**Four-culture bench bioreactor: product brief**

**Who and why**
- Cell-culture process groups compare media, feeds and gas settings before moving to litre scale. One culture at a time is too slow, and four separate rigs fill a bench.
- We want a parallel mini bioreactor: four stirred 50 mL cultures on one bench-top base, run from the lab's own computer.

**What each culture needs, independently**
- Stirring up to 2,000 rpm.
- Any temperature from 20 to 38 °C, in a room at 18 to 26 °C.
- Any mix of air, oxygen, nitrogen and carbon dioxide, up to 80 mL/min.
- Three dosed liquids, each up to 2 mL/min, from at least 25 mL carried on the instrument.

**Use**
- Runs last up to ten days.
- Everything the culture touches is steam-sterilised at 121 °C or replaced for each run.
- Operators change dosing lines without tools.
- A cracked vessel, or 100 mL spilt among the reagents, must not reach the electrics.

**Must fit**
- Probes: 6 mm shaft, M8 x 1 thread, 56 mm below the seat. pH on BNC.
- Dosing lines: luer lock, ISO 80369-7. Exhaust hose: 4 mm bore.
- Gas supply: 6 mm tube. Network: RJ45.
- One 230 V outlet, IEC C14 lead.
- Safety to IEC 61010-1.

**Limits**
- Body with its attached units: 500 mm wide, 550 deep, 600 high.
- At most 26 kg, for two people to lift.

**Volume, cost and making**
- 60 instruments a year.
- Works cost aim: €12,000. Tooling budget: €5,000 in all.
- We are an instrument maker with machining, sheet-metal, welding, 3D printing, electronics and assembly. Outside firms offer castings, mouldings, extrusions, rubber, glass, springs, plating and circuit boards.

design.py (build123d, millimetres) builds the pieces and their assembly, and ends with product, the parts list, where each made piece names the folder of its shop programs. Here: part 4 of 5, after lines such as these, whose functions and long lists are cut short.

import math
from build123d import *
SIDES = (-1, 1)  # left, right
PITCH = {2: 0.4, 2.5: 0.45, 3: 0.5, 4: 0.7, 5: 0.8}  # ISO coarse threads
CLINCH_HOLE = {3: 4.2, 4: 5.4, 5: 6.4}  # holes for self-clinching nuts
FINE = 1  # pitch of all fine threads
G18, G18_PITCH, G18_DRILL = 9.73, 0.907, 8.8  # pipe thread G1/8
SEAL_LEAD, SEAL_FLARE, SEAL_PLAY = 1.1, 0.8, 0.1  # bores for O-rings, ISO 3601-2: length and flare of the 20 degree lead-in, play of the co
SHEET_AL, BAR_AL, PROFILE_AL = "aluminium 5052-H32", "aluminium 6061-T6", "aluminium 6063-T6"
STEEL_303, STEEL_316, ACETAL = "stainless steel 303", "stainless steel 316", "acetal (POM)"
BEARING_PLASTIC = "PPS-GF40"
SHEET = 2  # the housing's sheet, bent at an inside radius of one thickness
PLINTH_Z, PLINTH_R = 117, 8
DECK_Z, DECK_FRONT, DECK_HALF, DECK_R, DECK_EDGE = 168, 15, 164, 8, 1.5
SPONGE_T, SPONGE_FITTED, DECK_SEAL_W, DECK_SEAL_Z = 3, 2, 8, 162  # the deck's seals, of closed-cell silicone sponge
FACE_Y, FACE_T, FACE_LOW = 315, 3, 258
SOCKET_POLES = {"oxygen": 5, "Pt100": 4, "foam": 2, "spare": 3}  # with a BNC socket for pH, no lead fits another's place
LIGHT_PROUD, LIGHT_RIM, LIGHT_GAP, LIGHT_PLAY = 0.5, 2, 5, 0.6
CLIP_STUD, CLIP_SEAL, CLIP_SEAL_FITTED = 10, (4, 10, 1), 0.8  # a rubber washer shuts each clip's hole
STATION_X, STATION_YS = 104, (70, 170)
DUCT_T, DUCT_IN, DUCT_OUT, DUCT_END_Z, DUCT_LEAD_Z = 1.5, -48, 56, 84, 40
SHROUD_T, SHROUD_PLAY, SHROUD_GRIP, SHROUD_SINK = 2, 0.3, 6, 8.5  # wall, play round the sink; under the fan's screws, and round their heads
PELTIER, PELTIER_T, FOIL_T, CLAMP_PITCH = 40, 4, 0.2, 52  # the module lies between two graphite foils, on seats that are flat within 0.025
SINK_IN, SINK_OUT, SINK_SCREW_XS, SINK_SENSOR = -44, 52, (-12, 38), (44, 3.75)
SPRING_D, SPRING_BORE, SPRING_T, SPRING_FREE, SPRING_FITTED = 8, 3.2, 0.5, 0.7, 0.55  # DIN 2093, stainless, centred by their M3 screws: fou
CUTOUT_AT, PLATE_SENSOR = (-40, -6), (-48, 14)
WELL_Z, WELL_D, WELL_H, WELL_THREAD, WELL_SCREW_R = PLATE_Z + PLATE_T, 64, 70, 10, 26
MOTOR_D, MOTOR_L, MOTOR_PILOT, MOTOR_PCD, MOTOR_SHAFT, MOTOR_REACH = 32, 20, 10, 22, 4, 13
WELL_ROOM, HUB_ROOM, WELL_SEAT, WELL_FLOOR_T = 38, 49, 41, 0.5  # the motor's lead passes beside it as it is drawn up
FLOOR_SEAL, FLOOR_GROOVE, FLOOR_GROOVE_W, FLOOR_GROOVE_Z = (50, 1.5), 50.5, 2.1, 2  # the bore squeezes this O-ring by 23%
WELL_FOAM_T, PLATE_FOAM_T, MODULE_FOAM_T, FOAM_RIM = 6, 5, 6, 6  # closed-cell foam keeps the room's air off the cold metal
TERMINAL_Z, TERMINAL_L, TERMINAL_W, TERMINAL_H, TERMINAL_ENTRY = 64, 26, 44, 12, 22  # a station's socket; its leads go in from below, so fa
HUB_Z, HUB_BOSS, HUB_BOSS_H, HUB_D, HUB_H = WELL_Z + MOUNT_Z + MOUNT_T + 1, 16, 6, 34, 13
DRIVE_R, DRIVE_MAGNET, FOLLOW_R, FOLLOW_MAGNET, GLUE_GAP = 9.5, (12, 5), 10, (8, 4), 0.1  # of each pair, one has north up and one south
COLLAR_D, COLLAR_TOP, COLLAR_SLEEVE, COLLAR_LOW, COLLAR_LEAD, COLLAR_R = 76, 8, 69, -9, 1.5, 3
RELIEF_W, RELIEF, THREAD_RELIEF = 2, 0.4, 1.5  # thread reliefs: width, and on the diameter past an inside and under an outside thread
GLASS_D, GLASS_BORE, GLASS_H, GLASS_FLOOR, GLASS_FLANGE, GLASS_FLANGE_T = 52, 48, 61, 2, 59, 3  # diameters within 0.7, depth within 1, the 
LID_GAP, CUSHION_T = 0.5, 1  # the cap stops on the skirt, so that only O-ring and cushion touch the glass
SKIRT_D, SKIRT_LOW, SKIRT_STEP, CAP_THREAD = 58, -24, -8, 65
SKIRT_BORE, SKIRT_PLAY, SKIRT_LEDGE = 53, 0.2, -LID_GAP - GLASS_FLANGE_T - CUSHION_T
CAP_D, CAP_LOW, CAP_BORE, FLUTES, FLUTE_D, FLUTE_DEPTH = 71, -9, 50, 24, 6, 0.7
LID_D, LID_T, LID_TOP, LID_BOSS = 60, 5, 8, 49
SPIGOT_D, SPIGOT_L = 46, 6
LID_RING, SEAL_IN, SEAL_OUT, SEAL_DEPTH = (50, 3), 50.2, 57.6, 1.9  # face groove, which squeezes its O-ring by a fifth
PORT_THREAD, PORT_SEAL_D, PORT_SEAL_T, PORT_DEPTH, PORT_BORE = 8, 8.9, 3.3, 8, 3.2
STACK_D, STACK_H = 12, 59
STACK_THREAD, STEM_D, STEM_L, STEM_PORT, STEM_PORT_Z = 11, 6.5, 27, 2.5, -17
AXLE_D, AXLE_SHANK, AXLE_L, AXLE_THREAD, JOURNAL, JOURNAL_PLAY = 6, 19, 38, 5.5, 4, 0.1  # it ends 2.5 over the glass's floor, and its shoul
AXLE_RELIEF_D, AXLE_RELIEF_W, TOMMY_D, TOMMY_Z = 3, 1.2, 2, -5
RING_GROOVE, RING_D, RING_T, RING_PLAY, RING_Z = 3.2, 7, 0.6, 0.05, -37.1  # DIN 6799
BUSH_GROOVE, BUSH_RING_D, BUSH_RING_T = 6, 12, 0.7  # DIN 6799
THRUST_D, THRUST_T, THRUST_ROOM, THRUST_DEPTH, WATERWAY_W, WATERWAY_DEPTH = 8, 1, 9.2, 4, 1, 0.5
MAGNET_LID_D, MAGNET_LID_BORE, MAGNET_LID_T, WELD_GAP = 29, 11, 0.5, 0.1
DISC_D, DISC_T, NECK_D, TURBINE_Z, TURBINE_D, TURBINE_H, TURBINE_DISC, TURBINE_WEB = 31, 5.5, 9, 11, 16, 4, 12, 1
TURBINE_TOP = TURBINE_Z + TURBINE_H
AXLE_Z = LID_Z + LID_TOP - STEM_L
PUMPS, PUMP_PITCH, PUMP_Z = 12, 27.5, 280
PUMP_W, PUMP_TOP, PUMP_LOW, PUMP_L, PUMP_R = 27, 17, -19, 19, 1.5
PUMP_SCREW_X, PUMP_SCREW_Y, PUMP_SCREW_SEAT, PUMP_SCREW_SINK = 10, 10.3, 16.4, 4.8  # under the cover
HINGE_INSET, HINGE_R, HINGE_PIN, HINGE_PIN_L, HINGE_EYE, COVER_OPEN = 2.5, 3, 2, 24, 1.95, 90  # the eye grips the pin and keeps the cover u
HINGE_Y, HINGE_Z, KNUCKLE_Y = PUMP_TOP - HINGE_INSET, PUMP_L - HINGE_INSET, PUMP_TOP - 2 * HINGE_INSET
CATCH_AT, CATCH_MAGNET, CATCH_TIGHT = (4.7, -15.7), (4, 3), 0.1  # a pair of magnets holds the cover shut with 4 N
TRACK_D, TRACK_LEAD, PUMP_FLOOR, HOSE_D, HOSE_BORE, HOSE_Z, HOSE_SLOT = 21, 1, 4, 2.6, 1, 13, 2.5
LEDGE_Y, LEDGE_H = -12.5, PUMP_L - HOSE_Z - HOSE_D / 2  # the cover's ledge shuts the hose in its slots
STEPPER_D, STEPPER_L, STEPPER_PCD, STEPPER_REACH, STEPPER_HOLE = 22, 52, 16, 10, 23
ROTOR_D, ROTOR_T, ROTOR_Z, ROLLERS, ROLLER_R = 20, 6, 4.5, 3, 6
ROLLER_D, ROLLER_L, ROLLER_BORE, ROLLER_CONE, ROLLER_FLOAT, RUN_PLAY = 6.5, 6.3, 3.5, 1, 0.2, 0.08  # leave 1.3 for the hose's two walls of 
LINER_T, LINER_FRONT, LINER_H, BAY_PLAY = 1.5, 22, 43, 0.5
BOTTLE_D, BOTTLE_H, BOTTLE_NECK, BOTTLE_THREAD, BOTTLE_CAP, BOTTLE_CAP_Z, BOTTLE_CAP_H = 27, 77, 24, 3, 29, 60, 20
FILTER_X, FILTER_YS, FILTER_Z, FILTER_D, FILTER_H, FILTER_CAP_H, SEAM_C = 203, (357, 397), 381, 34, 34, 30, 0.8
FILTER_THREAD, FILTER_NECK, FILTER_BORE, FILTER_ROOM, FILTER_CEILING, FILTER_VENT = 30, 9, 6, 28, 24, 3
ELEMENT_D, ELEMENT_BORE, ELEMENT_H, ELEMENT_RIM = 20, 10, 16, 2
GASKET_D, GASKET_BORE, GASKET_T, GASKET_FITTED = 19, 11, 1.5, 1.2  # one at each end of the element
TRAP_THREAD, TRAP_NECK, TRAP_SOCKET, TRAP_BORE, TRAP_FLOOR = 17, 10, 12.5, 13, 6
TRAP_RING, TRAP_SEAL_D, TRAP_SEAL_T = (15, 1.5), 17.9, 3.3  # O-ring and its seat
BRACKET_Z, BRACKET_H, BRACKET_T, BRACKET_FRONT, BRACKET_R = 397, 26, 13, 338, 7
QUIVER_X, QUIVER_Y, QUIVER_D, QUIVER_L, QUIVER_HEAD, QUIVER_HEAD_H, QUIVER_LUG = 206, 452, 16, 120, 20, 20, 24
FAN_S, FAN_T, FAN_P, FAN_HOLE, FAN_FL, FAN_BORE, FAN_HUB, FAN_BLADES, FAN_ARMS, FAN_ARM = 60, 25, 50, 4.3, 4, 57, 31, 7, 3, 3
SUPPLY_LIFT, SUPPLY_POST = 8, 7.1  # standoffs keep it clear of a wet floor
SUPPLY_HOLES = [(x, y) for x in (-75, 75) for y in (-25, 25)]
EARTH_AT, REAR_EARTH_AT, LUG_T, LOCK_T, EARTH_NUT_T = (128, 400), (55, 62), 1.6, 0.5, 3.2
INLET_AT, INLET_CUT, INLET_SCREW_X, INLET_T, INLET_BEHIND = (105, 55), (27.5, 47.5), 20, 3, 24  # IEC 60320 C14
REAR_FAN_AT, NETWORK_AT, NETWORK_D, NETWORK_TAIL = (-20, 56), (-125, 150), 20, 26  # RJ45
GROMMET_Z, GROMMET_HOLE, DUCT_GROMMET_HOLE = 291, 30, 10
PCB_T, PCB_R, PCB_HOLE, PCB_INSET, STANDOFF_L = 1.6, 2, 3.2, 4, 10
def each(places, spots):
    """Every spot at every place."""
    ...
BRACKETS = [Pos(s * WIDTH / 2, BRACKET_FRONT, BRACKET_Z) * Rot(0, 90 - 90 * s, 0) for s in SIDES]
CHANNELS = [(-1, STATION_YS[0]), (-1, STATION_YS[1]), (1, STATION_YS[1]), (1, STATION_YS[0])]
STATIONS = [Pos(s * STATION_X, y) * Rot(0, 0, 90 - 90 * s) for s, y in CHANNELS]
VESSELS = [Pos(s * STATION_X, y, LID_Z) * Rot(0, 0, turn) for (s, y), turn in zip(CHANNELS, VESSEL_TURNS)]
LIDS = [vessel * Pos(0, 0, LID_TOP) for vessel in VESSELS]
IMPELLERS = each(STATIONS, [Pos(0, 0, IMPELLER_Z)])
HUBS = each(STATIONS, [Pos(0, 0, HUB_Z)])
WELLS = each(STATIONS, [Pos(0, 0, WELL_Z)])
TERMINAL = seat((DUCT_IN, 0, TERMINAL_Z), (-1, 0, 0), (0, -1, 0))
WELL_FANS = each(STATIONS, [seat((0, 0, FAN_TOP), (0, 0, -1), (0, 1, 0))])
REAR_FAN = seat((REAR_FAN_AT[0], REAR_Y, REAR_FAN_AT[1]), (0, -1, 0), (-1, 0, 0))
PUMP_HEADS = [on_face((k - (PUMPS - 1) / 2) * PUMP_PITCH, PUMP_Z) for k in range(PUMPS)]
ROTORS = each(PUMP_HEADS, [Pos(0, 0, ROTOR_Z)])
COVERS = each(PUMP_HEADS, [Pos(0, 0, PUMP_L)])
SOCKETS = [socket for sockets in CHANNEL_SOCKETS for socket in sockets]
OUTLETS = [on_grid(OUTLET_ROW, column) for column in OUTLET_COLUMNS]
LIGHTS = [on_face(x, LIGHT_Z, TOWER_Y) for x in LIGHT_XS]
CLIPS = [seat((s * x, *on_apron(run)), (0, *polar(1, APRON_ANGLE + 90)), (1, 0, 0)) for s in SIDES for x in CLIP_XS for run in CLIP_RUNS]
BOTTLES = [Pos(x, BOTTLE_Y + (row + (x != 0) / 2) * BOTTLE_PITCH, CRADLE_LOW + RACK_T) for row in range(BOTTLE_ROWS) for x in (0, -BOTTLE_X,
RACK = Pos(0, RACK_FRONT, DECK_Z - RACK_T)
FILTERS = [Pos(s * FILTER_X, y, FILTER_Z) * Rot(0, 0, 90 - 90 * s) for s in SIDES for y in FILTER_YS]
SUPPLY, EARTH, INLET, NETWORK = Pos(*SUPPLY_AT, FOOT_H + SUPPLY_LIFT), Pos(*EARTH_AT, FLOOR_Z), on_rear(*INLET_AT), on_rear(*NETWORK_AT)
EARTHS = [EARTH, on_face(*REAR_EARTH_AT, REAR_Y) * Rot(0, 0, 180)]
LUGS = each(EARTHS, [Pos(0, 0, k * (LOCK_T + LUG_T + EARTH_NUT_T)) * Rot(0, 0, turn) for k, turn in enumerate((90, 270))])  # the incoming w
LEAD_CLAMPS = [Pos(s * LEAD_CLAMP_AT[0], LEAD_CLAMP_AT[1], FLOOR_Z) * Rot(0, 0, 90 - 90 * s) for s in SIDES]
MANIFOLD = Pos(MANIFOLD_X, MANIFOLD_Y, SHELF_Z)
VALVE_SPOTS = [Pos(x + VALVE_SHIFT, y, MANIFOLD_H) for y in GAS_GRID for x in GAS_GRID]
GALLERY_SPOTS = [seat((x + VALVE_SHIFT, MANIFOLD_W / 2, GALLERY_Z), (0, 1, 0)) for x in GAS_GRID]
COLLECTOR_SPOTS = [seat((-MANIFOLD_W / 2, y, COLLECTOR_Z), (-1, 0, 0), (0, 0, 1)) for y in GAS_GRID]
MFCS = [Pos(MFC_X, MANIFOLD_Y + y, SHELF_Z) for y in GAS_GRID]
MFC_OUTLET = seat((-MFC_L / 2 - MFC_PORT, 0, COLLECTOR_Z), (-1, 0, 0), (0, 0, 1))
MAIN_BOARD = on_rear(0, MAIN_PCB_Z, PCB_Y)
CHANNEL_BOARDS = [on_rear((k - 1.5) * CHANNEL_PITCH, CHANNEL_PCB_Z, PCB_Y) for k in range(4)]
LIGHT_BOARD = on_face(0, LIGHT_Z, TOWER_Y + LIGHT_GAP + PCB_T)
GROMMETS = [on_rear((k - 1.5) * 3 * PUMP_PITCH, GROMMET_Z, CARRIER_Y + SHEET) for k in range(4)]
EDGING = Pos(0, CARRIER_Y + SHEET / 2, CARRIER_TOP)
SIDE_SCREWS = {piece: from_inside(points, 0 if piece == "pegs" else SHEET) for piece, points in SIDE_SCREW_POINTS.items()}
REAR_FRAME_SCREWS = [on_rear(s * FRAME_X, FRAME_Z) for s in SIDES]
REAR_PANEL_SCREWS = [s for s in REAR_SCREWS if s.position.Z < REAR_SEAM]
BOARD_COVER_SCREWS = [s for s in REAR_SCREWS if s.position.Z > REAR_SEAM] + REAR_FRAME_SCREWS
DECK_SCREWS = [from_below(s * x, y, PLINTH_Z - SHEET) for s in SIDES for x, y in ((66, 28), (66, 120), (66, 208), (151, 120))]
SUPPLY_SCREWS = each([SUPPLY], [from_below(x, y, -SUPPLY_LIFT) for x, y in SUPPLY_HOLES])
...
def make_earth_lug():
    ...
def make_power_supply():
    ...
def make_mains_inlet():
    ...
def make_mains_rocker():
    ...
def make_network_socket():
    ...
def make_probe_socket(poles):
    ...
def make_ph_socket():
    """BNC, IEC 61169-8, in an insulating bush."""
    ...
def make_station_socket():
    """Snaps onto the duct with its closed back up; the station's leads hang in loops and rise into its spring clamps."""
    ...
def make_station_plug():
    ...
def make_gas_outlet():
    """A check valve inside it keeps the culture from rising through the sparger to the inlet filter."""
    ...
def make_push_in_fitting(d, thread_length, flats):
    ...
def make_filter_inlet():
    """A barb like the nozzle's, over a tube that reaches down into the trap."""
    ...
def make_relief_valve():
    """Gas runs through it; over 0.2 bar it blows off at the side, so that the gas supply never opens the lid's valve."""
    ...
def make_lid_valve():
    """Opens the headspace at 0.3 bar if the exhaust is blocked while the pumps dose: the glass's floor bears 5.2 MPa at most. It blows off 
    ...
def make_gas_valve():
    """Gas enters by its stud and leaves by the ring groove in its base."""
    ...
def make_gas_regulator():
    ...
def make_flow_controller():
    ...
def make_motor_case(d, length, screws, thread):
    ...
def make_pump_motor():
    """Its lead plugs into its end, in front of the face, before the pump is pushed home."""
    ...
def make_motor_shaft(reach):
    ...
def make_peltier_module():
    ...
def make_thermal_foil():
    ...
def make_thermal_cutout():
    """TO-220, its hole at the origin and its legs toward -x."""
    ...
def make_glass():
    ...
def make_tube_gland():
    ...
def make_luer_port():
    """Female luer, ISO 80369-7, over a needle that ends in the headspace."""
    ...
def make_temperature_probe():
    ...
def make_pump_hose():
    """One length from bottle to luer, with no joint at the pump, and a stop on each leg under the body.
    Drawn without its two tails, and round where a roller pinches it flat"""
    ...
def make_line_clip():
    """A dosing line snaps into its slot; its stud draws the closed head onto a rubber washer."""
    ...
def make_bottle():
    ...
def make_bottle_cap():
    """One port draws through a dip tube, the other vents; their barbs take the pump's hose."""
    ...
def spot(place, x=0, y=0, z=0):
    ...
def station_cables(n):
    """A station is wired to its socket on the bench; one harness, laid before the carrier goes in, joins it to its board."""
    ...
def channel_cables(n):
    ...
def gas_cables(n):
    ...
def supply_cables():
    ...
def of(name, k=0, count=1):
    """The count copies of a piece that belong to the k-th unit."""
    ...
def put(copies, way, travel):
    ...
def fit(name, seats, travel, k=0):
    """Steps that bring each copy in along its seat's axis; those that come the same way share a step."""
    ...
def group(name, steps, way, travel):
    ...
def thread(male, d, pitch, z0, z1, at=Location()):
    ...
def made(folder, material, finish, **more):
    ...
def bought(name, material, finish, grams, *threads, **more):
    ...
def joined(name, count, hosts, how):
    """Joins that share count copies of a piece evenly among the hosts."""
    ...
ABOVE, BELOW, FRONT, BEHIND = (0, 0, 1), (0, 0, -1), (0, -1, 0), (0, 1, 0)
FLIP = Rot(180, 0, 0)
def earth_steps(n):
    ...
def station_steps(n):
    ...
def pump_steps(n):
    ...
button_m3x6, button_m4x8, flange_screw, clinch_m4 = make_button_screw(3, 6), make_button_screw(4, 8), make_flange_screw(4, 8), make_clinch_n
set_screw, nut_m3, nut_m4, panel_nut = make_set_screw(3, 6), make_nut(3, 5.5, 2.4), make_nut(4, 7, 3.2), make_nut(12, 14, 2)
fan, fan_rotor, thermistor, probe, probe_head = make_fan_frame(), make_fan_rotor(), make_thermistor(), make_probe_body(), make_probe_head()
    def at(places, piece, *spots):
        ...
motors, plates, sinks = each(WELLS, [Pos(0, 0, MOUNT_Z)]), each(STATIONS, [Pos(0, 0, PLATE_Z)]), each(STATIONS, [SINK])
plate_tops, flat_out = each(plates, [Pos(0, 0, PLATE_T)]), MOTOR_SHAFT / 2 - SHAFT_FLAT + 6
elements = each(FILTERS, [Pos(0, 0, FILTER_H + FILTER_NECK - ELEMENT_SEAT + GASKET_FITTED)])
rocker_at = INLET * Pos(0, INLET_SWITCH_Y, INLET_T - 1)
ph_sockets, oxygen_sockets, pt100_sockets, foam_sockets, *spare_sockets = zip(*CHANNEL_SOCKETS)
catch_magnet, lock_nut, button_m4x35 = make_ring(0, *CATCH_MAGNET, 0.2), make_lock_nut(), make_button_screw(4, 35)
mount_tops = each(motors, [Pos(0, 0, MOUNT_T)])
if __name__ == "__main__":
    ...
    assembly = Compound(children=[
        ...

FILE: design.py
        *at(REAR_PANEL_SCREWS, flange_screw),  # Rear screw
        *at(BOARD_COVER_SCREWS, flange_screw),  # Board cover screw
        *at(REAR_FRAME_SCREWS, clinch_m4, Pos(0, 0, -2 * SHEET) * FLIP),  # Frame nut
        *at(APRON_STUDS, make_stud(3, 10), FLIP),  # Apron stud
        *at(APRON_STUDS, nut_m3, FLIP * Pos(0, 0, FACE_T + SHEET)),  # Apron nut
        *at(FRAME_STUDS, make_stud(4, 10), FLIP),  # Face stud
        *at(FRAME_STUDS, nut_m4, FLIP * Pos(0, 0, FACE_T + SHEET)),  # Face nut
        *at(ph_sockets, make_ph_socket()),  # pH socket
        *at(oxygen_sockets, make_probe_socket(SOCKET_POLES["oxygen"])),  # Oxygen socket
        *at(pt100_sockets, make_probe_socket(SOCKET_POLES["Pt100"])),  # Probe socket
        *at(foam_sockets, make_probe_socket(SOCKET_POLES["foam"])),  # Foam socket
        *at(sum(spare_sockets, ()), make_probe_socket(SOCKET_POLES["spare"])),  # Spare socket
        *at(OUTLETS, make_gas_outlet()),  # Gas outlet
        *at(SOCKETS + OUTLETS, panel_nut, Pos(0, 0, FACE_T)),  # Panel nut
        *at(LIGHTS, make_light_bar()),  # Light bar
        LIGHT_BOARD * make_light_board(),  # Light board-1
        *at(LIGHT_STUDS, make_stud(3, 15), FLIP),  # Light stud
        *at(LIGHT_STUDS, make_ring(3.2, 6, LIGHT_GAP), FLIP * Pos(0, 0, FACE_T)),  # Light spacer
        *at(LIGHT_STUDS, nut_m3, FLIP * Pos(0, 0, FACE_T + LIGHT_GAP + PCB_T)),  # Light nut
        *at(CLIPS, make_line_clip(), Pos(0, 0, CLIP_SEAL_FITTED)),  # Line clip
        *at(CLIPS, make_ring(*CLIP_SEAL), Pos(0, 0, (CLIP_SEAL_FITTED - CLIP_SEAL[2]) / 2)),  # Clip seal
        *at(CLIPS, lock_nut, Pos(0, 0, -SHEET) * FLIP),  # Clip nut
        *at(STATIONS, make_duct(), DUCT),  # Duct
        *at(STATIONS, make_grommet(DUCT_GROMMET_HOLE, 7, 14, 2, DUCT_T), DUCT_GROMMET),  # Duct grommet
        *at(STATIONS, make_button_screw(3, 8), *DUCT_SCREW_SPOTS),  # Duct screw
        *at(STATION_SCREWS, clinch_m4, Pos(0, 0, -SHEET - DUCT_T) * FLIP),  # Duct nut
        *at(STATION_SCREWS, flange_screw),  # Station screw
        *at(STATIONS, make_station_socket(), TERMINAL),  # Station socket
        *at(STATIONS, make_station_plug(), TERMINAL * Pos(0, 0, TERMINAL_L)),  # Station plug
        *at(LEAD_CLAMPS, make_lead_clamp()),  # Lead clamp
        *at(WELL_FANS, fan),  # Well fan
        *at(WELL_FANS, fan_rotor),  # Well fan rotor
        *at(STATIONS, make_air_shroud(), SHROUD),  # Air shroud
        *at(STATIONS, make_vent_gasket(), VENT_GASKET),  # Vent gasket
        *at(WELL_FAN_SCREWS, button_m4x35, Pos(0, 0, SHROUD_GRIP)),  # Well fan screw
        *at(WELL_FAN_SCREWS, clinch_m4, Pos(0, 0, -DUCT_T - FAN_T) * FLIP),  # Well fan nut
        *at(sinks, make_heat_sink()),  # Heat sink
        *at(sinks, thermistor, Pos(*SINK_SENSOR)),  # Sink thermistor
        *at(sinks, make_peltier_module(), Pos(0, 0, FOIL_T)),  # Peltier module
        *at(sinks, make_thermal_foil(), Pos(0, 0, 0), Pos(0, 0, FOIL_T + PELTIER_T)),  # Thermal foil
        *at(plate_tops, make_module_insulation(), Pos(0, 0, -PLATE_FOAM_T - MODULE_FOAM_T)),  # Module insulation
        *at(sinks, make_module_seal()),  # Module seal
        *at(plates, make_cold_plate()),  # Cold plate
        *at(plate_tops, make_rim_insulation(), Pos(0, 0, -PLATE_FOAM_T)),  # Rim insulation
        *at(plate_tops, make_plate_insulation()),  # Plate insulation
        *at(plate_tops, make_top_insulation(), Pos(0, 0, PLATE_FOAM_T)),  # Top insulation
        *at(plate_tops, make_disc_spring(), *CLAMP_SPOTS),  # Clamp spring
        *at(each(plate_tops, [Pos(0, 0, SPRING_FITTED)]), make_cap_screw(3, 16), *CLAMP_SPOTS),  # Clamp screw
        *at(plate_tops, make_thermal_cutout(), Pos(*CUTOUT_AT)),  # Thermal cut-out
        *at(plate_tops, button_m3x6, Pos(*CUTOUT_AT, 1.3)),  # Cut-out screw
        *at(plate_tops, make_cutout_seal(), Pos(0, CUTOUT_AT[1])),  # Cut-out seal
        *at(plate_tops, thermistor, Pos(*PLATE_SENSOR)),  # Well thermistor
        *at(WELLS, make_well()),  # Well
        *at(WELLS, make_floor_ring(), Pos(0, 0, WELL_LEDGE)),  # Floor ring
        *at(WELLS, make_o_ring(*FLOOR_SEAL), Pos(0, 0, WELL_LEDGE + FLOOR_GROOVE_Z + FLOOR_GROOVE_W / 2)),  # Floor O-ring
        *at(WELLS, make_well_floor(), Pos(0, 0, WELL_SEAT)),  # Well floor
        *at(WELLS, make_well_insulation()),  # Well insulation
        *at(plates, make_countersunk_screw(3, 12), *WELL_SCREW_SPOTS),  # Well screw
        *at(WELLS, make_collar(), Pos(0, 0, WELL_H)),  # Collar
        *at(STATIONS, make_collar_gasket(), Pos(0, 0, DECK_Z + (SPONGE_FITTED - SPONGE_T) / 2)),  # Collar gasket
        *at(motors, make_motor_mount()),  # Motor mount
        *at(mount_tops, make_cap_screw(2.5, 10), *MOUNT_SCREW_SPOTS),  # Mount screw
        *at(motors, make_motor_case(MOTOR_D, MOTOR_L, MOTOR_SCREW_SPOTS, 3)),  # Stirrer motor
        *at(motors, make_motor_shaft(MOTOR_REACH)),  # Stirrer motor shaft
        *at(mount_tops, make_countersunk_screw(3, 8), *MOTOR_SCREW_SPOTS),  # Stirrer motor screw
        *at(HUBS, make_magnet_hub()),  # Magnet hub
        *at(HUBS, set_screw, HUB_SET_SCREW * Pos(0, 0, flat_out - HUB_BOSS / 2)),  # Hub set screw
        *at(each(HUBS, [Pos(0, 0, HUB_H - DRIVE_MAGNET[1])]), make_ring(0, *DRIVE_MAGNET, 0.2), *DRIVE_SPOTS),  # Drive magnet
        *at(VESSELS, make_glass(), Pos(0, 0, -LID_GAP)),  # Glass
        *at(VESSELS, make_ring(GLASS_D + 1, GLASS_FLANGE, CUSHION_T), Pos(0, 0, SKIRT_LEDGE)),  # Cushion ring
        *at(VESSELS, make_skirt()),  # Skirt
        *at(VESSELS, make_vessel_cap()),  # Vessel cap
        *at(VESSELS, make_head_plate()),  # Head plate
        *at(VESSELS, make_o_ring(*LID_RING), Pos(0, 0, (SEAL_DEPTH - LID_GAP) / 2)),  # Lid O-ring
        *at(LIDS, make_exhaust_stack()),  # Exhaust stack
        *at(LIDS, make_exhaust_nozzle(), Pos(0, 0, STACK_H)),  # Exhaust nozzle
        *at(LIDS, make_o_ring(STEM_D, 1.5), Pos(0, 0, -SEAL_LEAD - RELIEF_W / 2)),  # Stack O-ring
        *at(LIDS, probe, PROBE_SPOTS[0]),  # pH probe
        *at(LIDS, probe_head, PROBE_SPOTS[0]),  # pH probe head
        *at(LIDS, probe, PROBE_SPOTS[1]),  # Oxygen probe
        *at(LIDS, probe_head, PROBE_SPOTS[1]),  # Oxygen probe head
        *at(LIDS, make_tube_gland(), *GLAND_SPOTS),  # Tube gland
        *at(LIDS, make_sparger(), SPARGER_SPOT),  # Sparger
        *at(LIDS, make_sample_tube(), SAMPLE_SPOT),  # Sample tube
        *at(LIDS, make_septum(), SAMPLE_SPOT * SAMPLE_MOUTH),  # Sample septum
        *at(LIDS, make_temperature_probe(), PT100_SPOT),  # Temperature probe
        *at(LIDS, make_lid_valve(), LID_VALVE_SPOT),  # Lid relief valve
        *at(LIDS, make_luer_port(), *LUER_SPOTS),  # Luer port
        *at(LIDS, make_impeller_axle(), Pos(0, 0, -STEM_L)),  # Impeller axle
        *at([Pos(s * STATION_X, y, AXLE_Z + RING_Z) for s, y in CHANNELS], make_retaining_ring(RING_GROOVE, RING_D, RING_T)),  # Retaining ring
        *at(STATIONS, make_ring(JOURNAL, THRUST_D, THRUST_T), Pos(0, 0, AXLE_Z + RING_Z + RING_T)),  # Thrust washer
        *at(IMPELLERS, make_impeller()),  # Impeller
        *at(IMPELLERS, make_impeller_bush()),  # Impeller bush
        *at(each(IMPELLERS, [Pos(0, 0, MAGNET_LID_T)]), make_ring(0, *FOLLOW_MAGNET, 0.2), *FOLLOW_SPOTS),  # Impeller magnet
        *at(IMPELLERS, make_magnet_lid()),  # Magnet lid
        *at(IMPELLERS, make_retaining_ring(BUSH_GROOVE, BUSH_RING_D, BUSH_RING_T), Pos(0, 0, TURBINE_TOP)),  # Bush ring
        *at(PUMP_HEADS, make_pump_body()),  # Pump body
        *at(COVERS, make_pump_cover()),  # Pump cover
        *at(each(PUMP_HEADS, [Pos(0, 0, PUMP_SCREW_SEAT)]), make_cap_screw(2.5, 20), *PUMP_SCREW_SPOTS),  # Pump screw
        *at(PUMP_HEADS, make_ring(0, HINGE_PIN, HINGE_PIN_L, 0.2), HINGE_ENDS[1] * Pos(0, 0, -(PUMP_W + HINGE_PIN_L) / 2)),  # Hinge pin
        *at(COVERS, catch_magnet, Pos(*CATCH_AT, -LEDGE_H)),  # Cover magnet
        *at(COVERS, catch_magnet, Pos(*CATCH_AT, -LEDGE_H - CATCH_MAGNET[1])),  # Catch magnet
        *at(PUMP_HEADS, make_pump_hose(), Pos(0, 0, HOSE_Z)),  # Pump hose
        *at(PUMP_HEADS, make_pump_motor()),  # Pump motor
        *at(PUMP_HEADS, make_motor_shaft(STEPPER_REACH)),  # Pump motor shaft
        *at(each(PUMP_HEADS, [Pos(0, 0, PUMP_FLOOR)]), make_countersunk_screw(2, 8), *STEPPER_SCREW_SPOTS),  # Pump motor screw
        *at(ROTORS, make_pump_rotor()),  # Pump rotor
        *at(ROTORS, set_screw, ROTOR_SET_SCREW * Pos(0, 0, flat_out - ROTOR_D / 2)),  # Rotor set screw
        *at(ROTORS, make_roller_pin(), *ROLLER_SPOTS),  # Roller pin
        *at(each(ROTORS, ROLLER_SPOTS), make_pump_roller(), Pos(0, 0, ROLLER_FLOAT)),  # Pump roller
        *at(ROTORS, make_rotor_disc(), Pos(0, 0, ROTOR_T + ROLLER_L + 2 * ROLLER_FLOAT)),  # Rotor disc
        Pos(0, LINER_FRONT, PLINTH_Z) * make_bay_liner(),  # Bay liner-1
        RACK * make_rack_top(),  # Rack top-1
        RACK * make_rack_cradle(),  # Rack cradle-1
        *at(BOTTLES, make_bottle()),  # Bottle
        *at(BOTTLES, make_bottle_cap()),  # Bottle cap
        *at(BRACKETS, make_side_bracket()),  # Side bracket
        *at(FILTERS, make_filter_body()),  # Filter body
        *at(FILTERS, make_shoulder_screw(), FILTER_SCREW_SPOT),  # Filter screw
        *at(elements, make_ring(ELEMENT_BORE, ELEMENT_D, ELEMENT_H)),  # Filter element
        *at(elements, make_ring(GASKET_BORE, GASKET_D, GASKET_T), *[Pos(0, 0, z - GASKET_T / 2) for z in (-GASKET_FITTED / 2, ELEMENT_H + GASKET_FITTED / 2)]),  # Filter gasket
        *at([Pos(f.position) * Pos(0, 0, FILTER_H) for f in FILTERS], make_filter_cap()),  # Filter cap
        *at(FILTERS, make_filter_inlet(), Pos(0, 0, FILTER_H + FILTER_CAP_H)),  # Filter inlet
        *at(FILTERS, make_trap_tube()),  # Trap tube
        *at(FILTERS, make_o_ring(*TRAP_RING), Pos(0, 0, SEAL_LEAD + RELIEF_W / 2)),  # Trap O-ring
        *at([Pos(s * QUIVER_X, QUIVER_Y, BRACKET_Z + BRACKET_H / 2) for s in SIDES], make_probe_quiver()),  # Probe quiver
        MANIFOLD * make_manifold(),  # Manifold-1
        *at([MANIFOLD], button_m4x8, *MANIFOLD_SCREW_SPOTS),  # Manifold screw
        *at([MANIFOLD], make_gas_valve(), *VALVE_SPOTS),  # Gas valve
        *at([MANIFOLD], make_gas_regulator(), *GALLERY_SPOTS),  # Gas regulator
        *at([MANIFOLD], make_push_in_fitting(G18, 6, 13), *COLLECTOR_SPOTS),  # Manifold fitting
        *at(MFCS, make_flow_controller()),  # Flow controller
        *at(MFCS, button_m3x6, *MFC_SCREW_SPOTS),  # Flow controller screw
        *at(MFCS, make_relief_valve(), MFC_OUTLET),  # Relief valve
        SUPPLY * make_power_supply(),  # Power supply-1
        *at(SUPPLY_SCREWS, make_ring(4.3, SUPPLY_POST, SUPPLY_LIFT), FLIP),  # Supply standoff
        *at(SUPPLY_SCREWS, make_button_screw(4, 12)),  # Supply screw
        *at(EARTHS, make_stud(4, 15), Pos(0, 0, -SHEET)),  # Earth stud
        *at(LUGS, make_earth_lug()),  # Earth lug

        *at(LUGS, make_ring(4.3, 8, LOCK_T), Pos(0, 0, LUG_T)),  # Earth lock washer
        *at(LUGS, nut_m4, Pos(0, 0, LUG_T + LOCK_T)),  # Earth nut
        INLET * make_mains_inlet(),  # Mains inlet-1
        rocker_at * Rot(0, -9, 0) * make_mains_rocker(),  # Mains switch-1
        *at(INLET_SCREWS, make_countersunk_screw(3, 8), Pos(0, 0, INLET_T)),  # Inlet screw
        *at(INLET_SCREWS, make_clinch_nut(3), Pos(0, 0, -SHEET) * FLIP),  # Inlet nut
        NETWORK * make_network_socket(),  # Network socket-1
        NETWORK * Pos(0, 0, -SHEET) * FLIP * make_nut(NETWORK_D, 24, 3),  # Network nut-1
        REAR_FAN * fan,  # Tower fan-1
        REAR_FAN * fan_rotor,  # Tower fan rotor-1
        *at(REAR_FAN_SCREWS, button_m4x35),  # Tower fan screw
        *at(REAR_FAN_SCREWS, lock_nut, Pos(0, 0, -SHEET - FAN_T) * FLIP),  # Tower fan nut
        MAIN_BOARD * make_main_board(),  # Main board-1
        *at(CHANNEL_BOARDS, make_channel_board()),  # Channel board
        *at(BOARD_SCREWS, make_ring(3, CLINCH_HOLE[3], STANDOFF_L), Pos(0, 0, -STANDOFF_L)),  # Board standoff
        *at(BOARD_SCREWS, button_m3x6, Pos(0, 0, PCB_T)),  # Board screw
        *at(GROMMETS, make_grommet(GROMMET_HOLE, 24, 37, 2.2, SHEET)),  # Carrier grommet
        EDGING * make_edging(),  # Carrier edging-1
    ])

    GREY, BLUE, BLACK = "#d2d4d6 paint", "#1f73d9 paint", "#1b1b1d plastic"
    FAN = "fan with brushless motor 60 x 60 x 25, ribbed corners, 24 V 2 W, 38 m3/h"
    STIRRER = "flat brushless motor 32 x 20, 24 V 7 W, 25 mN m, with Hall sensors and driver"
    STEPPER = "stepper motor 22 mm with planetary gearbox 7.5:1, 18 ohm, 0.25 A, 0.1 N m, with 4-pole socket"
    PH, OXYGEN = "pH electrode 6 x 56, M8 x 1 with seal, plug head", "optical oxygen probe 6 x 56, M8 x 1 with seal, plug head"
    VIAL = "amber glass vial 30 mL with two-port screw cap and dip tube"
    MAINS = "IEC appliance inlet with switch and fuse, C14, 10 A, screwed"
    RUBBER_FOOT = "rubber foot 25 x 12, screw hole M5, 14 kg"
    NTC = bought("screw-in thermistor M3, NTC 10k", "brass", "brass", 1.5, thread(True, 3, PITCH[3], 0, -5))
    SERRATED = bought("serrated flange button screw M4 x 8, ISO 7380-2", "stainless steel A2", "stainless steel", 1.3, thread(True, 4, PITCH[4], 0, -8))
    SEALANT = bought("bead of neutral-cure silicone sealant", "silicone", "clear", 0.9)
    GX12 = {use: bought(f"GX aviation connector, 12 mm panel socket, {poles} pins, 125 V, 5 A", "zinc alloy, nickel plated", "nickel", 6.2, thread(True, 12, FINE, 0, 9.5))
            for use, poles in SOCKET_POLES.items()}
    FOUR, TWELVE = range(len(CHANNELS)), range(PUMPS)

    standard = {
        "ISO7380 M4x8": ["Shelf screw", "Carrier screw", "Manifold screw"], "ISO7380 M4x35": ["Well fan screw", "Tower fan screw"], "ISO4762 M4x6": ["Peg screw"],
        "ISO7380 M4x12": ["Supply screw"], "ISO7380 M5x8": ["Foot screw"], "ISO7380 M3x8": ["Duct screw"],
        "ISO7380 M3x6": ["Cut-out screw", "Flow controller screw", "Board screw"], "ISO4762 M4x20": ["Hood screw"], "ISO4762 M2.5x10": ["Mount screw"],
        "ISO10642 M3x12": ["Well screw"], "ISO10642 M3x8": ["Stirrer motor screw", "Inlet screw"], "ISO10642 M2x8": ["Pump motor screw"], "ISO4026 M3x6": ["Hub set screw", "Rotor set screw"],
        "ISO10511 M4": ["Tower fan nut", "Clip nut"], "ISO4032 M3": ["Apron nut", "Light nut"], "ISO4032 M4": ["Face nut", "Earth nut"],
        "CLINCH M3": ["Inlet nut"], "CLINCH M4": ["Lip nut", "Frame nut", "Duct nut", "Well fan nut"], "CLINCH M5": ["Foot nut"], "STUD M4x15": ["Earth stud"], "STANDOFF M3x10": ["Board standoff"],
        "INSERT M4x8": ["Deck insert"], "MAGNET 12x5": ["Drive magnet"], "MAGNET 4x3": ["Catch magnet", "Cover magnet"], "ISO2338 2x24": ["Hinge pin"]}

    # Body, motor, moving pieces, rated and peak N m, degrees a second.
    # A stirrer's magnets slip at 18 mN m (13 at the widest gap), under its motor's 25; liquid and bush take 4 at 2,000 rpm.
    rotors = {f"stirrer {n + 1}": (IMPELLERS[n], of("Stirrer motor", n), of("Stirrer motor shaft", n) + of("Magnet hub", n) + of("Hub set screw", n) + of("Drive magnet", n, 2)
                                   + of("Impeller", n) + of("Impeller bush", n) + of("Impeller magnet", n, 2) + of("Magnet lid", n) + of("Bush ring", n), 0.011, 0.013, 12000) for n in FOUR}
    # A pump gives 0.04 mL a turn, 2.3 mL a minute at most. Its rollers spin on their pins, but count with the rotor
    rotors |= {f"pump {n + 1}": (ROTORS[n], of("Pump motor", n), of("Pump motor shaft", n) + of("Pump rotor", n) + of("Rotor set screw", n) + of("Roller pin", n, ROLLERS)
                                 + of("Pump roller", n, ROLLERS) + of("Rotor disc", n), 0.1, 0.12, 360) for n in TWELVE}
    rotors |= {f"well fan {n + 1}": (WELL_FANS[n], of("Well fan", n), of("Well fan rotor", n), 0.002, 0.004, 27000) for n in FOUR}
    rotors["tower fan"] = (REAR_FAN, of("Tower fan"), of("Tower fan rotor"), 0.002, 0.004, 27000)
    covers = {f"pump cover {n + 1}": n for n in TWELVE}

    def running(pumps, stirrer_turns, pump_turns):
        return ({name: 360 * stirrer_turns for name in rotors if not name.startswith("pump")} | {f"pump {3 * n + pumps}": 360 * pump_turns for n in FOUR})

    product = {
        "name": "Parallel mini bioreactor, 4 x 50 mL",
        "yearly": 60,
        "pieces": {
            "Floor": made("floor", SHEET_AL, GREY),
            "Left side": made("left_side", BAR_AL, GREY),
            "Right side": made("right_side", BAR_AL, GREY),
            "Plinth cover": made("plinth_cover", SHEET_AL, GREY),
            "Deck": made("deck", "PA12", GREY),
            "Deck seal": made("deck_seal", "foam", "white plastic"),
            "Plinth gasket": made("plinth_gasket", "foam", "white plastic"),
            "Apron": made("apron", SHEET_AL, BLUE),
            "Control face": made("control_face", SHEET_AL, BLUE),
            "Hood": made("hood", SHEET_AL, GREY),
            "Hood frame": made("hood_frame", SHEET_AL, "aluminium"),
            "Rear panel": made("rear_panel", SHEET_AL, GREY),
            "Board cover": made("board_cover", SHEET_AL, GREY),
            "Board carrier": made("board_carrier", SHEET_AL, "aluminium"),
            "Gas shelf": made("gas_shelf", SHEET_AL, "aluminium"),
            "Light bar": made("light_bar", "acrylic", "#38d24e plastic"),
            "Bay liner": made("bay_liner", "PA12", "#141416 paint"),
            "Rack top": made("rack_top", "acrylic", "clear"),
            "Rack cradle": made("rack_cradle", "acrylic", "clear"),
            "Duct": made("duct", SHEET_AL, "aluminium"),
            "Air shroud": made("air_shroud", "PA12", "dark grey plastic"),
            "Vent gasket": made("vent_gasket", "foam", "black rubber"),
            "Heat sink": made("heat_sink", PROFILE_AL, "aluminium"),
            "Cold plate": made("cold_plate", BAR_AL, "aluminium"),
            "Well": made("well", BAR_AL, "aluminium", threads=[thread(True, WELL_D, FINE, WELL_H, WELL_H - WELL_THREAD)]),
            "Motor mount": made("motor_mount", BAR_AL, "aluminium"),
            "Floor ring": made("floor_ring", BAR_AL, "aluminium"),
            "Well floor": made("well_floor", STEEL_316, "stainless steel"),
            "Well insulation": made("well_insulation", "foam", "black rubber"),
            "Plate insulation": made("plate_insulation", "foam", "black rubber"),
            "Rim insulation": made("rim_insulation", "foam", "black rubber"),
            "Top insulation": made("top_insulation", "foam", "black rubber"),
            "Module insulation": made("module_insulation", "foam", "black rubber"),
            "Collar": made("collar", ACETAL, "white plastic", threads=[thread(False, WELL_D, FINE, COLLAR_LOW, -RELIEF_W)]),
            "Collar gasket": made("collar_gasket", "foam", "white plastic"),
            "Magnet hub": made("magnet_hub", BAR_AL, "aluminium"),
            "Skirt": made("skirt", BAR_AL, "#17499c anodised", threads=[thread(True, CAP_THREAD, FINE, LID_T, SKIRT_STEP)]),
            "Vessel cap": made("vessel_cap", BAR_AL, "#1f73d9 anodised", threads=[thread(False, CAP_THREAD, FINE, CAP_LOW, LID_T - RELIEF_W)]),
            "Head plate": made("head_plate", STEEL_316, "stainless steel", threads=[thread(False, PORT_THREAD, FINE, LID_TOP, -SPIGOT_L, p) for p in [Location(), *PROBE_SPOTS]]),
            "Exhaust stack": made("exhaust_stack", STEEL_316, "stainless steel", threads=[thread(True, PORT_THREAD, FINE, -SEAL_LEAD - RELIEF_W, -STACK_THREAD), thread(False, 4, PITCH[4], -STEM_L, STEM_TAP - STEM_L)]),
            "Exhaust nozzle": made("exhaust_nozzle", STEEL_316, "stainless steel"),
            "Impeller axle": made("impeller_axle", STEEL_316, "stainless steel", threads=[thread(True, 4, PITCH[4], AXLE_THREAD, AXLE_RELIEF_W)]),
            "Impeller": made("impeller", STEEL_316, "stainless steel"),
            "Magnet lid": made("magnet_lid", STEEL_316, "stainless steel"),
            "Impeller bush": made("impeller_bush", BEARING_PLASTIC, "black plastic"),
            "Sparger": made("sparger", STEEL_316, "stainless steel"),
            "Sample tube": made("sample_tube", STEEL_316, "stainless steel"),
            "Pump body": made("pump_body", BAR_AL, "#1b1b1d anodised"),
            "Pump cover": made("pump_cover", ACETAL, BLACK),
            "Pump rotor": made("pump_rotor", BAR_AL, "aluminium"),
            "Pump roller": made("pump_roller", ACETAL, BLACK),
            "Roller pin": made("roller_pin", STEEL_303, "stainless steel"),
            "Rotor disc": made("rotor_disc", STEEL_316, "stainless steel"),
            "Side bracket": made("side_bracket", BAR_AL, "aluminium"),
            "Filter body": made("filter_body", BAR_AL, "#1b1b1d anodised", threads=[thread(True, FILTER_THREAD, FINE, FILTER_H + FILTER_NECK, FILTER_H + RELIEF_W), thread(False, TRAP_THREAD, FINE, TRAP_SEAL_T, TRAP_SOCKET - RELIEF_W)]),
            "Filter cap": made("filter_cap", BAR_AL, "#1b1b1d anodised", threads=[thread(False, FILTER_THREAD, FINE, 0, FILTER_NECK + 1)]),
            "Trap tube": made("trap_tube", BAR_AL, "aluminium", threads=[thread(True, TRAP_THREAD, FINE, TRAP_NECK, SEAL_LEAD + RELIEF_W)]),
            "Probe quiver": made("probe_quiver", ACETAL, "#e4e4e4 plastic"),
            "Manifold": made("manifold", BAR_AL, "aluminium"),
            "Main board": made("main_board", "FR4", "green plastic"),
            "Channel board": made("channel_board", "FR4", "green plastic"),
            "Light board": made("light_board", "FR4", "green plastic"),
            **{name: {"bought": size} for size, names in standard.items() for name in names},
            **dict.fromkeys(("Floor screw", "Apron screw", "Lip screw", "Deck screw", "Station screw", "Rear screw", "Board cover screw"), SERRATED),
            "Apron stud": {"bought": "STUD M3x10", "finish": BLUE},
            "Face stud": {"bought": "STUD M4x10", "finish": BLUE},
            "Light stud": {"bought": "STUD M3x15", "finish": BLUE},
            "Pump screw": {"bought": "ISO4762 M2.5x20", "finish": "blackened steel"},
            "Filter screw": bought("shoulder screw 5 x 6, M4, stainless", "stainless steel A2", "stainless steel", 3.4, thread(True, 4, PITCH[4], -2, -8)),
            "Impeller magnet": {"bought": "MAGNET 8x4", "material": "samarium-cobalt"},
            "Retaining ring": {"bought": "DIN6799 3.2", "material": STEEL_316, "finish": "stainless steel"},
            "Bush ring": {"bought": "DIN6799 6", "material": STEEL_316, "finish": "stainless steel"},
            "Thrust washer": bought("polished zirconia washer 4 x 8 x 1", "ceramic", "white plastic", 0.23),
            "Clamp screw": {"bought": "ISO4762 M3x16", "material": "stainless steel A2", "finish": "stainless steel"},
            "Clamp spring": bought("disc spring DIN 2093, 8 x 3.2 x 0.5, stainless, 330 N", "stainless spring steel 301", "stainless steel", 0.17, flexible=True),
            "Thermal foil": bought("graphite thermal interface foil 40 x 40 x 0.2, 0.5 K cm2/W", "graphite", "dark grey plastic", 0.35),
            "Floor O-ring": {"bought": "ORING 50x1.5", "material": "rubber EPDM"},
            "Clip seal": bought("flat sealing washer 4 x 10 x 1, EPDM", "rubber EPDM", "white plastic", 0.08),
            "Lead clamp": bought("self-adhesive cable clamp for two 6.5 mm cables, nylon", "PA6", "white plastic", 1.3),
            "Carrier edging": bought("self-adhesive edge protector for 2 mm sheet, 272 long", "PVC", "black plastic", 4),
            "Station socket": bought("pluggable terminal socket, 12 poles, 3.5 mm, 8 A, with snap feet", "PA6", "green plastic", 14),
            "Station plug": bought("keyed terminal plug with hood, 12 poles, 3.5 mm, 8 A", "PA6", "green plastic", 10),
            "Supply standoff": bought("self-clinching standoff 4.3 clear x 8, steel", "zinc steel", "zinc steel", 1.6),
            "Left apron seal": SEALANT,
            "Right apron seal": SEALANT,
            "Module seal": SEALANT | {"grams": 1.2},
            "Cut-out seal": SEALANT | {"grams": 0.2},
            "Sample septum": bought("silicone septum cap for 3 mm tube", "silicone", "white plastic", 0.14),
            "Filter gasket": bought("flat silicone gasket 11 x 19 x 1.5", "silicone", "white plastic", 0.3),
            "Trap O-ring": {"bought": "ORING 15x1.5", "material": "rubber EPDM"},
            "Lid O-ring": {"bought": "ORING 50x3", "material": "silicone"},
            "Stack O-ring": {"bought": "ORING 6.5x1.5", "material": "rubber EPDM"},
            "Foot": bought(RUBBER_FOOT, "rubber", "black rubber", 5.2),
            "Foot washer": bought(RUBBER_FOOT, "zinc steel", "zinc steel", 0.8),
            "Light spacer": bought("round spacer M3 x 5, bore 3.2, outside 6, nylon", "PA6", "white plastic", 0.1),
            "pH socket": bought("insulated BNC panel socket, PTFE dielectric, bush M12 x 1", "brass", "nickel", 9, thread(True, 12, FINE, 0, 5.5)),
            "Oxygen socket": GX12["oxygen"],
            "Probe socket": GX12["Pt100"],
            "Foam socket": GX12["foam"],
            "Spare socket": GX12["spare"],
            "Gas outlet": bought("bulkhead push-in union M12 x 1 with check valve, opens at 0.02 bar, 4 mm tube, 10 bar", "brass", "nickel", 16, thread(True, 12, FINE, 0, 8)),
            "Panel nut": bought("thin panel nut M12x1, hexagon 14, 2 thick, brass", "brass", "nickel", 1, thread(False, 12, FINE, 0, 2)),
            "Line clip": bought("tube clip for 2.6 mm tube, with moulded-in stainless stud M4 x 10", "PP", "white plastic", 1.5, thread(True, 4, PITCH[4], 0, -CLIP_STUD)),
            "Duct grommet": bought("rubber grommet for a 10 mm hole, 10 x 7, 1.5 mm panel", "rubber", "black rubber", 0.6, flexible=True),
            "Carrier grommet": bought("rubber grommet for a 30 mm hole, 30 x 24, 2 mm panel", "rubber", "black rubber", 4.2, flexible=True),
            "Well fan": bought(FAN, "pbt, glass-filled", "black plastic", 38),
            "Well fan rotor": bought(FAN, "pbt, glass-filled", "dark grey plastic", 26),
            "Tower fan": bought(FAN, "pbt, glass-filled", "black plastic", 38),
            "Tower fan rotor": bought(FAN, "pbt, glass-filled", "dark grey plastic", 26),
            "Peltier module": bought("Peltier module 40 x 40 x 4, edge-sealed, 24 V 40 W", "ceramic", "white plastic", 24),
            "Thermal cut-out": bought("bimetal thermostat TO-220, 70 C, opens when hot, 2 A, sealed, legs sleeved", "copper", "black plastic", 2),
            "Well thermistor": NTC,
            "Sink thermistor": NTC,
            "Stirrer motor": bought(STIRRER, "steel", "blackened steel", 68, *[thread(False, 3, PITCH[3], 0, -5, p) for p in MOTOR_SCREW_SPOTS]),
            "Stirrer motor shaft": bought(STIRRER, "steel", "steel", 2.4),
            "Pump motor": bought(STEPPER, "steel", "steel", 80, *[thread(False, 2, PITCH[2], 0, -5, p) for p in STEPPER_SCREW_SPOTS]),
            "Pump motor shaft": bought(STEPPER, "steel", "steel", 2.1),
            "Pump hose": bought("two-stop peristaltic pump hose 1 x 2.6, with tails of 400", "TPE", "black rubber", 0.5, tube=HOSE_D),
            "Glass": bought("borosilicate flat-flange vessel 52 x 61, flange ground on both faces, 100 mL", "glass", "clear", 55),
            "Cushion ring": bought("flat PTFE gasket 53 x 59 x 1", "PTFE", "white plastic", 1.1),
            "pH probe": bought(PH, STEEL_316, "stainless steel", 18, thread(True, PORT_THREAD, FINE, 0, -8)),
            "pH probe head": bought(PH, "PPSU", BLACK, 3),
            "Oxygen probe": bought(OXYGEN, STEEL_316, "stainless steel", 22, thread(True, PORT_THREAD, FINE, 0, -8)),
            "Oxygen probe head": bought(OXYGEN, "PPSU", BLACK, 3),
            "Temperature probe": bought("four-wire Pt100 probe 3 x 80, class AA, with plug head", STEEL_316, "stainless steel", 6),
            "Tube gland": bought("compression fitting M5 with seal, bored through for 3 mm tube", STEEL_316, "stainless steel", 6, thread(True, 5, PITCH[5], 0, -6)),
            "Lid relief valve": bought("miniature relief valve M5 with seal, opens at 0.3 bar, autoclavable", STEEL_316, "stainless steel", 6, thread(True, 5, PITCH[5], 0, -6)),
            "Luer port": bought("female luer lock adapter M5 with seal and 1.6 mm needle", STEEL_316, "stainless steel", 8, thread(True, 5, PITCH[5], 0, -6)),
            "Bottle": bought(VIAL, "glass", "#2c2a28 plastic", 19, thread(True, BOTTLE_NECK, BOTTLE_THREAD, BOTTLE_H, BOTTLE_CAP_Z + 2)),
            "Bottle cap": bought(VIAL, "PP", "white plastic", 6, thread(False, BOTTLE_NECK, BOTTLE_THREAD, BOTTLE_CAP_Z + 1, BOTTLE_H)),
            "Filter element": bought("sterile filter element 20 x 10 x 16, PTFE, 0.2 micron", "PTFE", "white plastic", 3),
            "Filter inlet": bought("dip-tube port M5 with seal, barb for 4 mm hose, tube 3 x 60", STEEL_316, "stainless steel", 7.5, thread(True, 5, PITCH[5], 0, -5)),
            "Manifold fitting": bought("push-in pneumatic fitting G1/8, 4 mm tube, straight, 10 bar", "brass", "nickel", 13, thread(True, G18, G18_PITCH, 0, -6)),
            "Gas valve": bought("manifold solenoid valve 2/2, M5 stud, with seals, 24 V 0.7 W, closed at rest", "brass", "nickel", 42, thread(True, 5, PITCH[5], 0, -4)),
            "Gas regulator": bought("preset in-line regulator G1/8 with seal, 1 bar, 6 mm push-in inlet", "brass", "nickel", 60, thread(True, G18, G18_PITCH, 0, -6)),
            "Flow controller": bought("mass flow controller 100 mL/min, 24 V 2 W, RS-485, 4 mm push-in inlet, M5 outlet", "aluminium", "dark grey paint", 220,
                                      thread(False, 5, PITCH[5], 0, -6, MFC_OUTLET), *[thread(False, 3, PITCH[3], -SHEET, -SHEET - 5, p) for p in MFC_SCREW_SPOTS]),
            "Relief valve": bought("in-line relief valve M5 with seal, opens at 0.2 bar, 4 mm push-in", "brass", "nickel", 16, thread(True, 5, PITCH[5], 0, -4)),
            "Power supply": bought("enclosed power supply 24 V 600 W, 25 A, 225 x 124 x 41", "aluminium", "aluminium", 980, *[thread(False, 4, PITCH[4], 0, 5, Pos(x, y)) for x, y in SUPPLY_HOLES]),
            "Earth lug": bought("bare ring terminal 2.5 mm2, M4", "copper, tinned", "tin", 1.2),
            "Earth lock washer": bought("toothed lock washer DIN 6798 A 4.3", "spring steel", "zinc steel", 0.15),
            "Mains inlet": bought(MAINS, "pa6", "black plastic", 28),
            "Mains switch": bought(MAINS, "pc", "red plastic", 1.5),
            "Network socket": bought("RJ45 panel coupler M20 x 1.5", "PA6", "black plastic", 12, thread(True, NETWORK_D, 1.5, 0, -NETWORK_TAIL)),
            "Network nut": bought("thin panel nut M20x1.5, hexagon 24, 3 thick, brass", "brass", "nickel", 4.7, thread(False, NETWORK_D, 1.5, 0, 3))},
        "bodies": {"frame": ["Floor-1"], **{name: copies for name, (_, _, copies, *_) in rotors.items()}, "mains switch": ["Mains switch-1"],
                   **{name: of("Pump cover", n) + of("Cover magnet", n) for name, n in covers.items()}},
        "joins": [
            *joined("Foot nut", 4, of("Floor"), "press"), *joined("Earth stud", 2, ["Floor-1", "Rear panel-1"], "press"), *joined("Lip nut", 3, of("Plinth cover"), "press"),
            *joined("Deck insert", len(DECK_SCREWS), of("Deck"), "press"),  # knurled, and melted in
            *joined("Duct nut", len(STATION_SCREWS), of("Duct", 0, 4), "press"), *joined("Well fan nut", len(WELL_FAN_SCREWS), of("Duct", 0, 4), "press"), *joined("Lead clamp", 2, of("Floor"), "glue"),
            *joined("Duct grommet", 4, of("Duct", 0, 4), "snap"), *joined("Carrier grommet", 4, of("Board carrier"), "snap"), ["Carrier edging-1", "Board carrier-1", "glue"],
            *joined("Station socket", 4, of("Duct", 0, 4), "snap"), *joined("Supply standoff", 4, of("Floor"), "press"),
            *joined("Station plug", 4, of("Station socket", 0, 4), "press"),  # by the grip of its twelve contacts
            *joined("Well floor", 4, of("Floor ring", 0, 4), "glue"), *joined("Floor ring", 4, of("Well", 0, 4), "rests"),  # on the ledge, where its O-ring grips the bore
            *joined("Rim insulation", 4, of("Cold plate", 0, 4), "glue"), *joined("Plate insulation", 4, of("Cold plate", 0, 4), "glue"),
            *joined("Top insulation", 4, of("Plate insulation", 0, 4), "glue"), *joined("Well insulation", 4, of("Top insulation", 0, 4), "glue"),
            *joined("Module seal", 4, of("Cold plate", 0, 4), "glue"), *joined("Cut-out seal", 4, of("Cold plate", 0, 4), "glue"),  # the sealant cures on the metal
            *joined("Vent gasket", 4, of("Air shroud", 0, 4), "glue"), *joined("Plinth gasket", 2, of("Deck"), "glue"),
            ["Deck seal-1", "Deck-1", "glue"], ["Left apron seal-1", "Apron-1", "glue"], ["Right apron seal-1", "Apron-1", "glue"],
            *joined("Frame nut", 2, of("Hood frame", 0, 2), "press"), *joined("Inlet nut", 2, of("Rear panel"), "press"), *joined("Board standoff", len(BOARD_SCREWS), of("Board carrier"), "press"),
            *joined("Apron stud", 4, of("Control face"), "press"), *joined("Face stud", 4, of("Control face"), "press"), *joined("Light stud", 3, of("Control face"), "press"),
            *joined("Light bar", 4, of("Control face"), "glue"),
            *joined("Drive magnet", 8, of("Magnet hub", 0, 4), "glue"), *joined("Impeller bush", 4, of("Impeller", 0, 4), "press"),
            *[[of("Impeller magnet", n, 2)[0], of("Drive magnet", n, 2)[0], "magnet"] for n in FOUR],  # both pairs pull, through the glass, and never touch
            *joined("Exhaust nozzle", 4, of("Exhaust stack", 0, 4), "weld"), *joined("Magnet lid", 4, of("Impeller", 0, 4), "weld"), *joined("Sparger", 4, of("Head plate", 0, 4), "weld"),  # pulsed laser welds all round
            *joined("Impeller magnet", 8, of("Impeller", 0, 4), "glue"),  # by ceramic cement on the pocket's floor
            *joined("Sample septum", 4, of("Sample tube", 0, 4), "press"),
            *[[tube, gland, "crimp"] for n in FOUR for tube, gland in zip(of("Sample tube", n) + of("Temperature probe", n), of("Tube gland", n, 2))],  # each gland's nut squeezes a ferrule on its tube, and can be undone
            *joined("Glass", 4, of("Well floor", 0, 4), "rests"), *joined("Filter screw", 4, of("Side bracket", 0, 2), "rests"),
            *[[disc, pin, "glue"] for n in TWELVE for disc in of("Rotor disc", n) for pin in of("Roller pin", n, ROLLERS)],  # by retaining compound, on the pins' shoulders
            *joined("Roller pin", ROLLERS * PUMPS, of("Pump rotor", 0, PUMPS), "press"), *joined("Hinge pin", PUMPS, of("Pump body", 0, PUMPS), "press"),
            *joined("Catch magnet", PUMPS, of("Pump body", 0, PUMPS), "glue"), *joined("Cover magnet", PUMPS, of("Pump cover", 0, PUMPS), "press"),
            ["Bay liner-1", "Plinth cover-1", "rests"], ["Rack cradle-1", "Rack top-1", "glue"], ["Rack top-1", "Deck-1", "rests"],
            *joined("Bottle", len(BOTTLES), of("Rack cradle"), "rests"), *joined("Probe quiver", 2, of("Side bracket", 0, 2), "rests")],
        "joints": [*[{"name": name, "type": "hinge", "on": "frame", "moves": name, "at": spot(place), "axis": tuple(place.z_axis.direction)} for name, (place, *_) in rotors.items()],
                   {"name": "mains switch", "type": "hinge", "on": "frame", "moves": "mains switch", "at": spot(rocker_at), "axis": ABOVE, "range": [0, 18], "holds_by": ["Mains switch-1", "Mains inlet-1"]},
                   *[{"name": name, "type": "hinge", "on": "frame", "moves": name, "at": spot(PUMP_HEADS[n], 0, HINGE_Y, HINGE_Z), "axis": (-1, 0, 0), "range": [0, COVER_OPEN],
                      "holds_by": of("Hinge pin", n) + of("Pump cover", n)} for name, n in covers.items()]],
        "stops": [{"joint": name, "at": end, "between": of("Pump cover", n) + of("Pump body", n)} for name, n in covers.items() for end in (0, COVER_OPEN)],
        "drives": [{"joint": name, "by": stator + copies[:1], "rated": rated, "peak": peak, "speed": speed, "brake": False} for name, (_, stator, copies, rated, peak, speed) in rotors.items()],
        "tools": [{"on": copy, "at": spot(place, 0, 0, TURBINE_Z + TURBINE_H / 2), "payload_kg": 0.05} for copy, place in zip(of("Impeller", 0, 4), IMPELLERS)],  # the 50 mL that each impeller stirs; the glass bears its weight
        # Mains, 230 V, 3 A: inlet with a T 6.3 A fuse, two-pole switch, supply. The switch is the only stop.
        # Earth: by wire to studs of their own in rear panel and floor; from there to the other panels by serrated screws and masked joint faces.
        # 24 V, 25 A from the supply, 11 A drawn with all at work, 14 A at the peak: by two 2.5 mm2 leads to the main board and its 15 A fuse.
        # 24 V behind the watchdog relay: a power lead to each channel board (3 A, fused 5 A), 16 gas valves (30 mA each, a MOSFET and a two-core lead each; 0.3 A PTC for a vessel's four).
        # 24 V always, fused 1.5 A: four flow controllers (85 mA, RS-485 and a 0.2 A PTC each), the tower fan and the light board (MOSFETs on the main board, 0.2 A PTC).
        # 3.3 V, 1 A from the main board's converter for its processor and Ethernet; 5 V, 1 A from each channel board's own; RS-485, biased, with a TVS array at both rows of plugs, by a bus lead to each, and never outside.
        # Each channel board: three pump steppers (A4988, 0.25 A, each enabled only while it turns: 2.3 W at most), and by its station's harness the Peltier module
        # (DRV8871, 1.7 A, through its cut-out), the stirrer (24 V, PWM, tacho; 0.75 A peak, 1.1 A PTC), the well fan (MOSFET, 0.2 A PTC) and two thermistors.
        # Its seven sockets: pH on an isolated amplifier and converter, oxygen on an RS-485 line of its own, Pt100 by four wires, foam, three spare inputs; their 5 V has a 0.2 A PTC.
        # Each run brings its own probe leads and sterile tube sets, which are no part of the product: one hose from bottle through pump and clip to luer port,
        # gas outlet to a 0.2 micron inlet filter to the sparger, and a hose of 4 bore from exhaust nozzle to side filter, which is autoclaved with its vessel
        # A lead of several cores is drawn as one cable, and without the plug on its board
        "cables": [*[c for n in FOUR for c in station_cables(n) + channel_cables(n) + gas_cables(n)], *supply_cables()],
        "order": [  # the floor's screws are tightened again once shelf and apron stand between the sides
            put(["Floor-1"], ABOVE, 20), put(of("Foot nut", 0, 4) + of("Lead clamp", 0, 2), ABOVE, 10), put(["Earth stud-1"] + of("Supply standoff", 0, 4), BELOW, 18),
            *[put(of("Foot", n) + of("Foot washer", n), BELOW, 10) for n in FOUR], put(of("Foot screw", 0, 4), BELOW, 20),
            put(["Left side-1"], (-1, 0, 0), 20), put(["Right side-1"], (1, 0, 0), 20), *fit("Floor screw", SIDE_SCREWS["floor"], 12), *fit("Peg screw", SIDE_SCREWS["pegs"], 12),
            *earth_steps(0), put(["Power supply-1"], ABOVE, 60), put(of("Supply screw", 0, 4), BELOW, 10),
            *group("gas mixer", [put(["Gas shelf-1"], ABOVE, 20),
                                 *group("manifold", [put(["Manifold-1"], ABOVE, 20), put(of("Gas valve", 0, 16), ABOVE, 10), put(of("Gas regulator", 0, 4), BEHIND, 10),
                                                     put(of("Manifold fitting", 0, 4), (-1, 0, 0), 10)], ABOVE, 20),
                                 put(of("Manifold screw", 0, 2), BELOW, 12), put(of("Flow controller", 0, 4), ABOVE, 20), put(of("Flow controller screw", 0, 8), BELOW, 10),
                                 put(of("Relief valve", 0, 4), (-1, 0, 0), 10)], BEHIND, 230),
            *fit("Shelf screw", SIDE_SCREWS["shelf"], 12),
            *group("apron", [put(["Apron-1"], ABOVE, 20), put(of("Clip seal", 0, len(CLIPS)), CLIPS[0], 10), put(of("Line clip", 0, len(CLIPS)), CLIPS[0], 15),
                             put(of("Clip nut", 0, len(CLIPS)), CLIPS[0] * FLIP, 10)], ABOVE, 280), *fit("Apron screw", SIDE_SCREWS["apron"], 12),
            {"put": ["Left apron seal-1", "Right apron seal-1"], "in_place": "poured"}, put(["Hood-1"], ABOVE, 40),
            *[step for n, s in enumerate(SIDES) for step in group(f"frame {n + 1}", [put(of("Hood frame", n), ABOVE, 20), put(of("Frame nut", n), FRONT, 10)], (-s, 0, 0), 30)
              + [put(of("Side bracket", n), (s, 0, 0), 20)]],
            *[{"put": of("Hood screw", n, 2), "path": [(-45 * s, 0, 0), (0, 170, 0)]} for n, s in enumerate(SIDES)],
            *group("face", [put(["Control face-1"], FRONT, 20), put(of("Apron stud", 0, 4) + of("Face stud", 0, 4) + of("Light stud", 0, 3), FRONT, 20),
                            put(of("Light bar", 0, 4) + of("Light spacer", 0, 3), BEHIND, 15), put(["Light board-1"], BEHIND, 15), put(of("Light nut", 0, 3), BEHIND, 10),
                            put([copy for name in ("pH socket", "Oxygen socket", "Probe socket", "Foam socket", "Gas outlet") for copy in of(name, 0, 4)] + of("Spare socket", 0, 12), BEHIND, 20),
                            put(of("Panel nut", 0, len(SOCKETS + OUTLETS)), FRONT, 12)], FRONT, 30),
            put(of("Apron nut", 0, 4) + of("Face nut", 0, 4), BEHIND, 170),
            *group("carrier", [put(["Board carrier-1"], BEHIND, 20), put(of("Board standoff", 0, len(BOARD_SCREWS)), FRONT, 15), put(of("Carrier grommet", 0, 4), BEHIND, 10),
                               put(["Carrier edging-1"], ABOVE, 10)], BEHIND, 80),
            *fit("Carrier screw", SIDE_SCREWS["carrier"], 12),
            *[step for n in TWELVE for step in pump_steps(n)],  # their leads, put through the grommets on the bench, are drawn out of the face's holes and plugged on
            *group("rear", [put(["Rear panel-1"], BEHIND, 20), put(of("Inlet nut", 0, 2), FRONT, 10), put(["Mains inlet-1", "Mains switch-1"], BEHIND, 40), put(of("Inlet screw", 0, 2), BEHIND, 12),
                            put(["Earth stud-2"], BEHIND, 18), *earth_steps(1), put(["Network socket-1"], BEHIND, 30), put(["Network nut-1"], FRONT, 30),
                            put(["Tower fan-1", "Tower fan rotor-1"], FRONT, 10), *[put(of("Tower fan nut", n), (-s, 0, 0), 11) for n, s in enumerate(SIDES)],
                            put(of("Tower fan screw", 0, 2), BEHIND, 16)], BEHIND, 40),
            put(of("Rear screw", 0, 4), BEHIND, 12),
            put(["Main board-1"] + of("Channel board", 0, 4), BEHIND, 70), put(of("Board screw", 0, len(BOARD_SCREWS)), BEHIND, 10),
            *[step for n in FOUR for step in station_steps(n)],
            *group("plinth", [put(["Plinth cover-1"], ABOVE, 20), put(of("Lip nut", 0, 3), ABOVE, 10),
                              *group("deck", [put(["Deck-1"], ABOVE, 20), put(of("Deck insert", 0, len(DECK_SCREWS)), BELOW, 12), put(["Deck seal-1"], BEHIND, 10),
                                              put(of("Plinth gasket", 0, 2), BELOW, 10)], ABOVE, 20),
                              put(of("Deck screw", 0, len(DECK_SCREWS)), BELOW, 12)], ABOVE, 160),
            put(of("Lip screw", 0, 3), BELOW, 12), put(of("Collar gasket", 0, 4), ABOVE, 10), put(of("Collar", 0, 4), ABOVE, 20),
